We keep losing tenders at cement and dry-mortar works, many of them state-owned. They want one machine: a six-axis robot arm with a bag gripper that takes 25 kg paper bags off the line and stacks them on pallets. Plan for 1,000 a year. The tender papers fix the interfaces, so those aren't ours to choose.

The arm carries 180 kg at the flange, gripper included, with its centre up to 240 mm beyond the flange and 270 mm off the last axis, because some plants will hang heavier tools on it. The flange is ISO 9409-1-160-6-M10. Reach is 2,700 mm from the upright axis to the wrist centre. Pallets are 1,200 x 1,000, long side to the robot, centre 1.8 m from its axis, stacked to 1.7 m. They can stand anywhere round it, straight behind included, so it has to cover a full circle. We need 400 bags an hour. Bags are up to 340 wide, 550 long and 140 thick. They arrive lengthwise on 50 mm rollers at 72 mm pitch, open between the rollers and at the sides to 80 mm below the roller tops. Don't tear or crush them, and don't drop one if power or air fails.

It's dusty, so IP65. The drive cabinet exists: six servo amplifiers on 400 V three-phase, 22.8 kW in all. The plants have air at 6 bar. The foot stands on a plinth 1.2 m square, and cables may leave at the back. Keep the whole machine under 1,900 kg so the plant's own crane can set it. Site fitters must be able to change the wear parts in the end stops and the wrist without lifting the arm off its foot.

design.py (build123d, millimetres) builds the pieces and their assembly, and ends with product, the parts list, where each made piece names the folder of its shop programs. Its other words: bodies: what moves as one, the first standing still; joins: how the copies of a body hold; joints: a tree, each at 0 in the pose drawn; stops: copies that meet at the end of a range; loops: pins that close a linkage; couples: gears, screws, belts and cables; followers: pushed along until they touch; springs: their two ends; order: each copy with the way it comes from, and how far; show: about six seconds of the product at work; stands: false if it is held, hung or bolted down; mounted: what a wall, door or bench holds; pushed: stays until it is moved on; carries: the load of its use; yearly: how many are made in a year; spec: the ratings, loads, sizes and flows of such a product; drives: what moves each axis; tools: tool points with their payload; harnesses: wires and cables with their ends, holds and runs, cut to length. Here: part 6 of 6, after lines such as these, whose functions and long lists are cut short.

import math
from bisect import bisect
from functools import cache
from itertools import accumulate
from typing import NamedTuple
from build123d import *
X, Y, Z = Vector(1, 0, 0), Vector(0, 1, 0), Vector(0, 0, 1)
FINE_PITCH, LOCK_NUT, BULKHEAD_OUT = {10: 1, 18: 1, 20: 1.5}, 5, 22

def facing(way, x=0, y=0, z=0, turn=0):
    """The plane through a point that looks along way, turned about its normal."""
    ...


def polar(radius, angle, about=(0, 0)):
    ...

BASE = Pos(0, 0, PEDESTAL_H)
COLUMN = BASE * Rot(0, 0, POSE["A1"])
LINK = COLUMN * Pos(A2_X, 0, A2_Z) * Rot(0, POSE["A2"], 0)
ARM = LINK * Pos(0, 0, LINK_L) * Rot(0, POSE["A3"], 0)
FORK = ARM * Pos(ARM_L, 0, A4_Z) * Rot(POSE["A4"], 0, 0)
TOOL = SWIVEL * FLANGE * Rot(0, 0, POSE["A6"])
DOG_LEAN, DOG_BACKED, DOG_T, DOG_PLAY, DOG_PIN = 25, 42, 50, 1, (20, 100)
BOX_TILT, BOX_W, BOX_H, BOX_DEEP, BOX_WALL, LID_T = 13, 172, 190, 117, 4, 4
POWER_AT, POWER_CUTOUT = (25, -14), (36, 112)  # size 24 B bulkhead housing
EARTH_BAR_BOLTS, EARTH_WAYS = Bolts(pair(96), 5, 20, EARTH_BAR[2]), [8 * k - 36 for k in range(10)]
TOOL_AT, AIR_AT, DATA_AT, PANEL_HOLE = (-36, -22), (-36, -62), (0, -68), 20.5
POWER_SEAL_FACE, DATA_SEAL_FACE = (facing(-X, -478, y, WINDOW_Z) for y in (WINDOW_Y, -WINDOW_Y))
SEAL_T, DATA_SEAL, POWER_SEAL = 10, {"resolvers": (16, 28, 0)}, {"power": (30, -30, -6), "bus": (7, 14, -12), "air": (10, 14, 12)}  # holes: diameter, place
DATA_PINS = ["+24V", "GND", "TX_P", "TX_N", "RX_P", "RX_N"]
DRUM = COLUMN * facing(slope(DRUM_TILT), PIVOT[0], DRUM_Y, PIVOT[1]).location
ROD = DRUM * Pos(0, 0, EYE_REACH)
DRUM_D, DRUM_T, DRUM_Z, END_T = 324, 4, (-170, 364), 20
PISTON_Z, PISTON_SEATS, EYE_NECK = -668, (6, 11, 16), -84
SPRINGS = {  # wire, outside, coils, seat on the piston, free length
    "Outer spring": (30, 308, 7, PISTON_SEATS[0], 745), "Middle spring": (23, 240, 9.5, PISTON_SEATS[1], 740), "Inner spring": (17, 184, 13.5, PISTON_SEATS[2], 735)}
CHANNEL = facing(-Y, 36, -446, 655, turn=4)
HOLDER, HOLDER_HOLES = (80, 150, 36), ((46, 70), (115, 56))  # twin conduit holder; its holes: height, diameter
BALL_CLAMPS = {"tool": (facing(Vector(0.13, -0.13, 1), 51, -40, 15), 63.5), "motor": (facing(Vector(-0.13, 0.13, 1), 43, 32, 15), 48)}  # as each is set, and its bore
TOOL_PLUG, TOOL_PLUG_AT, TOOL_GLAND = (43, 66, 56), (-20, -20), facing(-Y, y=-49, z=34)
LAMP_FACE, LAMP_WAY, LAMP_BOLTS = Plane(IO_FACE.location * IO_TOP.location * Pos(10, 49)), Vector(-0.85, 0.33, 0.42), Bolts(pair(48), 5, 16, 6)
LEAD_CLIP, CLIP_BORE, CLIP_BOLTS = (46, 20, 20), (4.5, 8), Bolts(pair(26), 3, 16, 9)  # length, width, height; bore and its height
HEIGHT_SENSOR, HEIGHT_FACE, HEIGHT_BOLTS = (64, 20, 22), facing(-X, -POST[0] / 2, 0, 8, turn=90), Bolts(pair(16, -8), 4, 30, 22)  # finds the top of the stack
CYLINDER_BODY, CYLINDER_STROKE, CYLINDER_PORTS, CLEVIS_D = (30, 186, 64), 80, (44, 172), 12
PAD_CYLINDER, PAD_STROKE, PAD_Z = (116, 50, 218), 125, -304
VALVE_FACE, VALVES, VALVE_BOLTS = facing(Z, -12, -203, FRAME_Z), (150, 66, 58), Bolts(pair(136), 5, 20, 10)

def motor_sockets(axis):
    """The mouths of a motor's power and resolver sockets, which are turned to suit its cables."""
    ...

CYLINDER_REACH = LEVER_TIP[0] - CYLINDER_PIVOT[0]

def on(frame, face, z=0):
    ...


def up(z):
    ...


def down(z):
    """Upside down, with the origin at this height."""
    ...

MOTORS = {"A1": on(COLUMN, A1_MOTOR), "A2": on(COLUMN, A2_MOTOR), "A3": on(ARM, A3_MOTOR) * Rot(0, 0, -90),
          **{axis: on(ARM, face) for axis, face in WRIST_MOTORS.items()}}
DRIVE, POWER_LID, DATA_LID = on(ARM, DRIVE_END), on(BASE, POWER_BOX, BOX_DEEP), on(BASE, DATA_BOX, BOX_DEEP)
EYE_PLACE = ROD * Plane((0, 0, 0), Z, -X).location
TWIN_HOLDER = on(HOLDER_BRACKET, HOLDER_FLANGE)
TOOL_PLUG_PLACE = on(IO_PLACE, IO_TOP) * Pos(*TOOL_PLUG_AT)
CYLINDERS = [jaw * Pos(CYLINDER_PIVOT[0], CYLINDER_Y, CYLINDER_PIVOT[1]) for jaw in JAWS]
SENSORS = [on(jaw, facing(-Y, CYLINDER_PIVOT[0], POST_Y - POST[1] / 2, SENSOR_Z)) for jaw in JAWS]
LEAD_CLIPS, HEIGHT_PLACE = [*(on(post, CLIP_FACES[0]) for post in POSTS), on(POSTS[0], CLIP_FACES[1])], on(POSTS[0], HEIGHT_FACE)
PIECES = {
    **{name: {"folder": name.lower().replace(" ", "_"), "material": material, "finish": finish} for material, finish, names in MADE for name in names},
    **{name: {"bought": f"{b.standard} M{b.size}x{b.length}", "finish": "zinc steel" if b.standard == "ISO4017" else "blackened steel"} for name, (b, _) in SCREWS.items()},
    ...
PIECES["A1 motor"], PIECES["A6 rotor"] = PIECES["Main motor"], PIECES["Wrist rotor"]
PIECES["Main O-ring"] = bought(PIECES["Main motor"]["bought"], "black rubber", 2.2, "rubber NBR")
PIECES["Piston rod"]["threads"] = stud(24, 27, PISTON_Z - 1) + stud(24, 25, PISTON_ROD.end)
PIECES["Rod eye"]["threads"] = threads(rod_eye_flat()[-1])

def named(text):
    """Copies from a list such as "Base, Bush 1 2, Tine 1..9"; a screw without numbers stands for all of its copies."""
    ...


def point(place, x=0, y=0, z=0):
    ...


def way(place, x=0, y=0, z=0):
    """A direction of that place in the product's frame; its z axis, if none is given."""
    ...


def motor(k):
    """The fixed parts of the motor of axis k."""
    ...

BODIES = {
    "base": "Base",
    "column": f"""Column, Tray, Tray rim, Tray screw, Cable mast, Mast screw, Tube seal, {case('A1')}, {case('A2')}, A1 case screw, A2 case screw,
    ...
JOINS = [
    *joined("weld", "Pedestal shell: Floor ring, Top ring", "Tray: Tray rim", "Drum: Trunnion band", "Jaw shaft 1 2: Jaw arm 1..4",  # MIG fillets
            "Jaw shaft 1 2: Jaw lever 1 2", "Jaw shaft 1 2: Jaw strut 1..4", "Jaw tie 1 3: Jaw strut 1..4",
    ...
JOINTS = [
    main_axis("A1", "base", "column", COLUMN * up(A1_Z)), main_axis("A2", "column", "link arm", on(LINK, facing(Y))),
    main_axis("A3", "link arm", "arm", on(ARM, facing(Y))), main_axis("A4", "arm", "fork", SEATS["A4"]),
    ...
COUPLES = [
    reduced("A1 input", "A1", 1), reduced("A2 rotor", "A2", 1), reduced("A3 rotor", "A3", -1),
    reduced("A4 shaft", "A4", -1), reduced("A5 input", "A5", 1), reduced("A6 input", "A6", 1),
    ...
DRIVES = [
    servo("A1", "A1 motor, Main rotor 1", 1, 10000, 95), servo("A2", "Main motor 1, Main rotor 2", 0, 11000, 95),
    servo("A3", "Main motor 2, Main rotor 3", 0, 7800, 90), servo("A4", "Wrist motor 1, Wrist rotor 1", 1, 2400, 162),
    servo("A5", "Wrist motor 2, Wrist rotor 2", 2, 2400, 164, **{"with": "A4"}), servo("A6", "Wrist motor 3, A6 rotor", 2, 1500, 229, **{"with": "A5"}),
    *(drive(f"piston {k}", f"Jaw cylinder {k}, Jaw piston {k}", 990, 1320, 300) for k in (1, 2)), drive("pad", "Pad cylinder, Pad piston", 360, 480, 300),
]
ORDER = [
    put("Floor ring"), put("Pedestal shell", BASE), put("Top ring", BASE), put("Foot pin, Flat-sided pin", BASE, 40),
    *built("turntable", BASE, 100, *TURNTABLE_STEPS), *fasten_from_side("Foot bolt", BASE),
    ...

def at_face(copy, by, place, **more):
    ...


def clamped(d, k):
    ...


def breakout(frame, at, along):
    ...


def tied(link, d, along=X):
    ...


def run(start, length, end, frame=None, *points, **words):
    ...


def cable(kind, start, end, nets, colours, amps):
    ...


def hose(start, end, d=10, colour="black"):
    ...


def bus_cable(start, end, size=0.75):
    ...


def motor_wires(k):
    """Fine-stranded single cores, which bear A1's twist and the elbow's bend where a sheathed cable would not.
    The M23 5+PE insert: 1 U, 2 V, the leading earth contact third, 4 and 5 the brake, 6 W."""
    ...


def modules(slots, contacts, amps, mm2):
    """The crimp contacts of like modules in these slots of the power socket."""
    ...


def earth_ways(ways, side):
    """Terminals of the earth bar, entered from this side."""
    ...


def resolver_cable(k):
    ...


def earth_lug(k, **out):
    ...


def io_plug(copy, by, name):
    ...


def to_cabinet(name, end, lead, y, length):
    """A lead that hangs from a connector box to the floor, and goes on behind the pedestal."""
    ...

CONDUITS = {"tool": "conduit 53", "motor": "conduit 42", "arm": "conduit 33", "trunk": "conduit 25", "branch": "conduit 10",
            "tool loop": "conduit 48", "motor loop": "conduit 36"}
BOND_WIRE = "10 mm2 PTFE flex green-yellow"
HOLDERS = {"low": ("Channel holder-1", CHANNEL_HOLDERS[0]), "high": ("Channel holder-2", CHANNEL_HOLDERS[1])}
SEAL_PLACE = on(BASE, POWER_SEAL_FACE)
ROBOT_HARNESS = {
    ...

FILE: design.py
    "ends": {
        "main phases": modules((3, 4, 5), [(x, 0) for x in (-10, 0, 10)], 40, 6),
        "wrist phases": modules((1, 2), [(x, y) for y in (-3.3, 3.3) for x in (-8, 0, 8)], 16, 4),
        "brakes": modules((0,), [(4.4 * k - 11, y) for k in range(6) for y in (-2.5, 2.5)], 10, 2.5),
        "earth bar": earth_ways(EARTH_WAYS[:8], -1),
        "bus in": at_face("Panel socket-1", "solder", POWER_LID * Pos(*TOOL_AT) * down(-14), pitch=3),
        "air in": at_face("Air union-1", "fitting", POWER_LID * Pos(*AIR_AT) * down(-14)),
        **{f"J{k}": {"board": "Resolver board-1", "ref": f"J{k}", "keyed": "by its axis label and its length"} for k in range(2, 8)},
        **{f"{kind}{k}": at_face(named(motor(k))[0], f"M23 {pins}", on(MOTORS[f"A{k}"], mouth), keyed="by its insert and its length")
           for k in range(1, 7) for kind, pins, mouth in zip("MR", (6, 12), motor_sockets(f"A{k}"))},
        "link earth": earth_lug(3, y=-1), "link bond": earth_lug(4, x=1, y=-1), "column earth": earth_lug(5, y=-1), "arm earth": earth_lug(6, y=-1),
        "bus": io_plug("Bus plug-1", "M23 6", "bus"), "air": io_plug("Air elbow-1", "fitting", "air")},
    "holds": {
        "power seal": {"by": "Power seal-1", **breakout(SEAL_PLACE, (*POWER_SEAL["power"][1:], SEAL_T / 2), Z)},
        "resolvers": breakout(on(BASE, DATA_SEAL_FACE), (*DATA_SEAL["resolvers"][1:], 18), -Z),
        "foot": breakout(BASE, (-345, 0, 47), X), "base": clamped(56, 2), "mast": clamped(56, 3), "top": breakout(COLUMN, (32, 45, 850), Z),
        "port": tied("column", 34, -X),
        "deck": clamped(56, 1), "well": breakout(COLUMN, (20, 230, 930), Y), "channel": breakout(on(LINK, CHANNEL), (0, -220, -HOLDER_HOLES[1][0]), Y),
        "side": clamped(70, 2), "front": clamped(70, 1), "arm": clamped(44, 1), "rear": breakout(ARM, (-75, 121, 139), X),
        "box": breakout(ARM, (444, 135, 78), (0.3, 0.5, -0.8)),
        **{f"elbow {conduit}": {"by": "Twin holder-1", **breakout(on(TWIN_HOLDER, ball), (0, 0, 0), Z)} for conduit, (ball, _) in BALL_CLAMPS.items()},
        **{f"{name} {conduit}": {"by": copy, "at": point(place, 0, high, HOLDER[2] / 2), "along": way(place)}
           for name, (copy, place) in HOLDERS.items() for conduit, (high, _) in zip(CONDUITS, HOLDER_HOLES)}},
    "runs": [
        run("main phases", 165, "power seal"), run("wrist phases", 175, "power seal"), run("brakes", 185, "power seal"), run("earth bar", 90, "power seal"),
        run("power seal", 150, "foot", cover=CONDUITS["trunk"]),
        *(run(f"{name} in", 345, "foot", SEAL_PLACE, *((*POWER_SEAL[name][1:], z) for z in (20, -10))) for name in ("bus", "air")),  # these slide in the seal
        *(run(f"J{k}", length, "resolvers") for k, length in enumerate((165, 170, 185, 155, 160, 170), 2)),
        run("resolvers", 172, "foot", cover="ties"), run("foot", 50, "base", cover=CONDUITS["motor"]),

        # Laid without twist at A1's zero. 640 mm lie along the axis: 290 degrees a metre each way, of 1100 that the cores and 370 that the resolver cables bear.
        # The conduit swivels in the mast's clamp.
        run("base", 1040, "mast", BASE, (-110, 0, 45), (0, 0, 170), (0, 0, 430), cover=CONDUITS["motor"]), run("mast", 43, "top", cover=CONDUITS["motor"]),
        run("top", 610, "column earth", COLUMN, (15, 95, 890), (-5, 150, 760), (-18, 160, 480)),
        run("top", 460, "M1", COLUMN, (-10, 100, 910), (-78, 205, 740), cover=CONDUITS["branch"]), run("top", 420, "R1", COLUMN, (10, 100, 900), (-39, 186, 720)),
        run("top", 560, "M2", COLUMN, (-20, 70, 915), (-80, 140, 840), (10, 215, 780), cover=CONDUITS["branch"]), run("top", 520, "R2", COLUMN, (-10, 70, 900), (-50, 130, 790), (40, 200, 720)),
        run("top", 945, "port", COLUMN, (32, 115, 920), (30, 180, 740), (75, 180, 510), (175, 155, 456), (228, 50, 448), cover=CONDUITS["trunk"]),
        run("port", 103, "deck", cover=CONDUITS["trunk"]),
        run("deck", 835, "low motor", COLUMN, (260, -320, 470), (380, -370, 700), cover=CONDUITS["motor"]),
        run("low motor", 80, "channel", cover=CONDUITS["motor"]), run("channel", 491, "high motor", cover=CONDUITS["motor"]),
        run("channel", 110, "link earth"), run("channel", 170, "link bond"),
        # With the arm folded right back the elbow loops bend on 92 and 138 mm radius, two diameters of their conduits.
        run("high motor", 880, "elbow motor", LINK, (50, -365, 1160), (145, -415, 1295), (290, -420, 1385), (375, -305, 1380), cover=CONDUITS["motor loop"]),
        run("elbow motor", 560, "arm", ARM, (285, 20, 150), (190, 118, 135), cover=CONDUITS["arm"]), run("arm", 45, "rear", cover=CONDUITS["arm"]),
        run("rear", 110, "arm earth"),
        run("rear", 640, "M3", ARM, (-165, 135, 50), (-180, 185, -180), (-100, 215, -280), cover=CONDUITS["branch"]),
        run("rear", 660, "R3", ARM, (-145, 140, 60), (-150, 190, -180), (-60, 218, -280)),
        run("rear", 220, "M4", cover=CONDUITS["branch"]), run("rear", 210, "R4"),
        run("rear", 460, "M5", ARM, (-170, 115, -50), cover=CONDUITS["branch"]), run("rear", 430, "R5", ARM, (-160, 140, -60)),
        run("rear", 320, "M6", ARM, (-185, 135, 40), cover=CONDUITS["branch"]), run("rear", 295, "R6", ARM, (-175, 150, 20)),
        run("top", 250, "well"), run("well", 915, "side", COLUMN, (-40, 400, 800), (-90, 450, 520), (40, 440, 380), cover=CONDUITS["tool"]),
        run("side", 530, "front", COLUMN, (*polar(423, 27), 360), cover=CONDUITS["tool"]),
        run("front", 1150, "low tool", COLUMN, (370, -330, 380), (330, -470, 540), (400, -440, 780), cover=CONDUITS["tool"]),
        run("low tool", 570, "high tool", cover=CONDUITS["tool"]),
        run("high tool", 1090, "elbow tool", LINK, (130, -515, 1125), (320, -605, 1205), (490, -535, 1285), (485, -315, 1330), cover=CONDUITS["tool loop"]),
        run("elbow tool", 350, "box", ARM, (380, -8, 130), (400, 60, 122), cover="brown sleeve"), run("box", 120, "bus"), run("box", 113, "air")],
    "wires": [*(wire for k in range(1, 7) for wire in motor_wires(k)),
              # With the motors' earth cores these bonds give column, link arm and arm two ways each to the earth bar.
              ["PE", "earth bar.7", "column earth.1", BOND_WIRE], ["PE", "earth bar.8", "link earth.1", BOND_WIRE], ["PE", "link bond.1", "arm earth.1", BOND_WIRE]],
    "cables": [*(resolver_cable(k) for k in range(1, 7)), bus_cable("bus in", "bus"), hose("air in", "air")]}
DATA_HARNESS = {
    "name": "Data socket",
    "after": "Panel nut-3",
    "ends": {"socket": at_face("Panel socket-2", "solder", DATA_LID * Pos(*DATA_AT) * down(-14), pitch=2.5), "J1": {"board": "Resolver board-1", "ref": "J1", "after": "Resolver board-1"}},
    "runs": [run("socket", 80, "J1", cover="twisted")],
    "wires": [[net, f"socket.{pin}", f"J1.{pin}", f"AWG24 {colour}", 0.3]
              for pin, (net, colour) in enumerate(zip(DATA_PINS, ("red", "black", "green", "yellow", "grey", "pink")), 1)]}
EARTH_BONDS = [  # the earth bar has both protective conductors: the motor cable's by the socket's leading contact, and the second by the base
    {"name": "Earth bond", "after": "Earth washer-1", "ends": {"bar": earth_ways(EARTH_WAYS[8:9], 1), "base": earth_lug(1, x=1)},
     "runs": [run("bar", 98, "base")], "wires": [["PE", "bar.1", "base.1", BOND_WIRE]]},
    {"name": "Socket earth", "after": "Earth washer-1",
     "ends": {"socket": at_face("Power socket-1", "ferrule", POWER_LID * Pos(*POWER_AT) * Pos(0, 50) * down(LID_T - 6), mm2=10), "bar": earth_ways(EARTH_WAYS[9:], 1)},
     "runs": [run("socket", 190, "bar")], "wires": [["PE", "socket.1", "bar.1", BOND_WIRE]]}]


def valve_port(side, across, by="fitting", **more):
    """A port of the valve terminal, on the side that looks this way."""
    face = facing(side, z=20).offset(VALVES[0] / 2 - 13 if side.X else VALVES[1] / 2)
    return at_face("Valve terminal-1", by, on(on(TOOL, VALVE_FACE), face) * Pos(across, 0), **more)


def gripper_line(name, port, far, lead, length, *points):
    return {"name": name, "ends": {"valves": port, "far": far}, "runs": [run("valves", length, "far", TOOL, *points)], "cables": [lead]}


def jaw_port(k, n):
    return at_face(f"Jaw cylinder-{k}", "fitting", on(CYLINDERS[k - 1], facing(Y, CYLINDER_PORTS[n], CYLINDER_BODY[2] / 2)))


def pad_port(z):
    return at_face("Pad cylinder-1", "fitting", on(TOOL, facing(-X, -PAD_CYLINDER[1] / 2, 0, z)))


def sensor_line(name, across, outlet, clip, lengths, *points):
    """From an input of the valve terminal, through a clip on the post, to the sensor."""
    hold = {"by": f"Lead clip-{clip}", **breakout(LEAD_CLIPS[clip - 1], (0, 0, CLIP_BORE[1]), Y)}
    return {"name": name, "ends": {"valves": valve_port(Y, across, "M8 3", keyed="by its label"), "far": at_face(f"{name.rstrip(' 12')}-{2 - clip % 2}", "lead", outlet)},
            "holds": {"clip": hold}, "runs": [run("valves", lengths[0], "clip", TOOL, *points), run("clip", lengths[1], "far")], "cables": [SENSOR_LEAD]}


SENSOR_OUTLET = facing(X, 9, 0, BULKHEAD_OUT - 6)
AIR_LINE = hose("valves", "far", 6, "blue")
SENSOR_LEAD = cable("3x0.25 cable", "valves", "far", ["+24V_IO", "0V_IO", "BAG"], "brown blue black", [0.05] * 3)
HARNESSES = [
    ROBOT_HARNESS, DATA_HARNESS, *EARTH_BONDS,
    {"name": "Tool line",
     "ends": {"box": at_face("IO box-1", "heavy-duty", on(TOOL_PLUG_PLACE, TOOL_GLAND), drawn="Tool plug-1"), "box air": io_plug("Air elbow-2", "fitting", "tool air"),
              "valves": valve_port(Y, -50, "M12 4"), "valve air": valve_port(Y, -30)},
     "holds": {"sleeve": breakout(ARM, (425, -66, 112), (0.72, -0.05, -0.69)), **{link: tied(link, 15) for link in ("arm", "fork", "swivel")}, "gripper": clamped(14, 1)},
     "runs": [run("box", 455, "sleeve", ARM, (356, 35, 125), (346, -5, 152), (285, -35, 188), (255, -79, 200), (300, -118, 200), (365, -92, 170), cover="grey sleeve"),
              run("box air", 420, "sleeve", ARM, (445, 185, 85), (430, 110, 120), (400, 40, 105), (365, -25, 135), (385, -62, 150)),
              run("sleeve", 245, "arm", ARM, (460, -90, 55), (472, -128, 0), cover="sleeve"),
              # The slack for A4, A5 and A6 hangs behind the wrist
              run("arm", 1210, "fork", FORK, (-300, -110, -280), (-160, -20, -350), (-270, 42, -290), (-340, 42, -170), cover="sleeve"),
              run("fork", 700, "swivel", FORK, (-110, 80, -200), (0, 80, -190), cover="sleeve"),
              run("swivel", 1060, "gripper", TOOL, (160, 150, -25), (240, 390, -25), (100, 360, -30), cover="sleeve"),
              run("gripper", 265, "valves", TOOL, (-90, 0, -42)), run("gripper", 305, "valve air", TOOL, (-78, 0, -42))],
     "cables": [bus_cable("box", "valves", 0.25), hose("box air", "valve air", 8)]},
    {"name": "Lamp lead",
     "ends": {"box": io_plug("Lamp plug-1", "M12 4", "lamp"), "lamp": at_face("Lamp stalk-1", "lead", on(on(ARM, LAMP_FACE), facing(X, 17, 0, 32)))},
     "runs": [run("box", 130, "lamp")], "cables": [cable("3x0.25 cable", "box", "lamp", ["RED", "AMBER", "0V_IO"], "brown black blue", [0.1] * 3)]},
    gripper_line("Jaw 1 shut", valve_port(X, -8), jaw_port(1, 0), AIR_LINE, 350, (135, -170, -55), (120, -105, -120), (50, -120, -160)),
    gripper_line("Jaw 1 open", valve_port(X, -22), jaw_port(1, 1), AIR_LINE, 320, (150, -180, -50), (170, -115, -110)),
    gripper_line("Jaw 2 shut", valve_port(X, 6), jaw_port(2, 0), AIR_LINE, 540, (130, -140, -55), (110, -20, -120), (30, 95, -160)),
    gripper_line("Jaw 2 open", valve_port(X, 20), jaw_port(2, 1), AIR_LINE, 620, (120, -130, -55), (95, 0, -120), (0, 85, -150), (-120, 110, -165)),
    gripper_line("Pad down", valve_port(-X, 18), pad_port(-125), AIR_LINE, 325, (-150, -120, -80)),
    gripper_line("Pad up", valve_port(-X, 0), pad_port(-260), AIR_LINE, 420, (-160, -140, -90), (-105, -40, -220)),
    sensor_line("Bag sensor 1", 50, on(SENSORS[0], SENSOR_OUTLET), 1, (415, 70), (100, -85, -50), (105, -110, -140), (45, -165, -225)),
    sensor_line("Bag sensor 2", 30, on(SENSORS[1], SENSOR_OUTLET), 2, (555, 70), (95, -60, -48), (110, 30, -130), (10, 160, -225)),
    sensor_line("Height sensor", -8, on(HEIGHT_PLACE, facing(Y, -22, HEIGHT_SENSOR[1] / 2, 11)), 3, (400, 90), (-60, -95, -20), (-120, -120, -90), (-70, -180, -195)),
    to_cabinet("Motor cable", at_face("Power socket-1", "heavy-duty", on(POWER_LID * up(LID_T), facing(-Y, *POWER_AT, 72), 88), drawn="Power plug-1", amps=25),
               {"kind": "motor cable", "d": 26, "amps": 18.2}, 60, 1170),
    to_cabinet("Data cable", at_face("Panel socket-2", "M23 12", DATA_LID * Pos(*DATA_AT, LID_T + BULKHEAD_OUT)), {"kind": "data cable", "d": 9, "amps": 0.3}, -90, 1220),
    to_cabinet("Tool cable", at_face("Panel socket-1", "M23 12", POWER_LID * Pos(*TOOL_AT, LID_T + BULKHEAD_OUT), keyed="by its insert"),
               {"kind": "bus cable", "d": 9, "amps": 2}, 190, 1270),
    to_cabinet("Air supply", at_face("Air union-1", "fitting", POWER_LID * Pos(*AIR_AT, LID_T + BULKHEAD_OUT)), hose("robot", "cabinet"), 130, 1240),
    {"name": "Earth lead", "after": "Earth washer-2", "ends": {"robot": earth_lug(2, x=-1), "cabinet": {"by": "open", "at": [-380, 800, 30], "out": [-1, 0, 0]}},
     "runs": [run("robot", 1280, "cabinet", Location(), (-580, 230, 600), (-640, 340, 260), (-660, 560, 70), (-560, 760, 35))],
     "wires": [["PE", "robot.1", "cabinet.1", "10 mm2 green-yellow"]]},
]

# ---------------------------------------------------------------- the product

JAWS_OPEN, JAWS_SHUT = ({"piston 1": stroke, "piston 2": stroke} for stroke in (CYLINDER_STROKE, 0))
RAISED, AT_CONVEYOR, AT_PALLET = ({"A2": a2, "A3": a3, "A5": -a2 - a3} for a2, a3 in ((-24, -2), (8, -20), (0, 0)))

product = {
    "name": "Six-axis palletising robot, 180 kg, with bag gripper",
    "yearly": 1000,
    "pieces": PIECES,
    "bodies": {name: named(text) for name, text in BODIES.items()},
    "joins": JOINS,
    "joints": JOINTS,
    "couples": COUPLES,
    "loops": [{"between": ["spring rod", "link arm"], "at": point(EYE_PLACE), "axis": way(EYE_PLACE)},
              *({"between": [f"piston {k}", f"jaw {k}"], "at": point(place, CYLINDER_REACH), "axis": way(place, y=1)} for k, place in enumerate(CYLINDERS, 1))],
    "stops": [*({"joint": f"piston {k}", "at": at, "between": named(f"Jaw piston {k}, Jaw cylinder {k}")} for k in (1, 2) for at in (0, CYLINDER_STROKE)),
              *({"joint": "pad", "at": at, "between": named("Pad piston, Pad cylinder")} for at in (0, PAD_STROKE)),
              *({"joint": "stop dog", "at": at, "between": named(f"Stop dog, Base buffer {k}")} for k, at in enumerate((0, 2 * DOG_LEAN), 1))],
    "followers": [{"joint": "stop dog", "between": named("Stop dog, Column"), "pushed": True}],
    "springs": [{"copy": f"{name}-1", "from": ["drum", point(DRUM, z=DRUM_Z[1])], "to": ["spring rod", point(ROD, z=PISTON_Z + sizes[3])]} for name, sizes in SPRINGS.items()],
    "drives": DRIVES,
    "tools": [{"on": "Tool flange-1", "at": point(TOOL, z=-240), "payload_kg": 180}],  # the gripper counts toward it, and it may lie 270 off A6
    "carries": [{"on": named("Tine 2..8, Tine 11..17"), "newtons": 650}],  # a 25 kg bag at 2 g, and the pad
    "harnesses": HARNESSES,
    "order": ORDER,
    "stands": False,
    "mounted": ["Floor ring-1"],
    "spec": {"grams": 1_547_000, "volts": 400, "watts": 22800, "ip": 65, "mates": [["Tool flange-1", "PCD 160"]]},
    "show": [
        {"move": JAWS_OPEN, "seconds": 0.4},
        {"move": RAISED, "seconds": 0.6},
        {"move": {"A1": 85, "A6": 70}, "seconds": 1.3},
        {"move": AT_CONVEYOR, "seconds": 0.7},
        {"move": {**JAWS_SHUT, "pad": 100}, "seconds": 0.5},
        {"move": {**RAISED, "A4": 15}, "seconds": 0.7},
        {"move": {"A1": 0, "A4": 0, "A6": 0}, "seconds": 1.3},
        {"move": AT_PALLET, "seconds": 0.7},
        {"move": {**JAWS_OPEN, "pad": 0}, "seconds": 0.5},
    ],
}
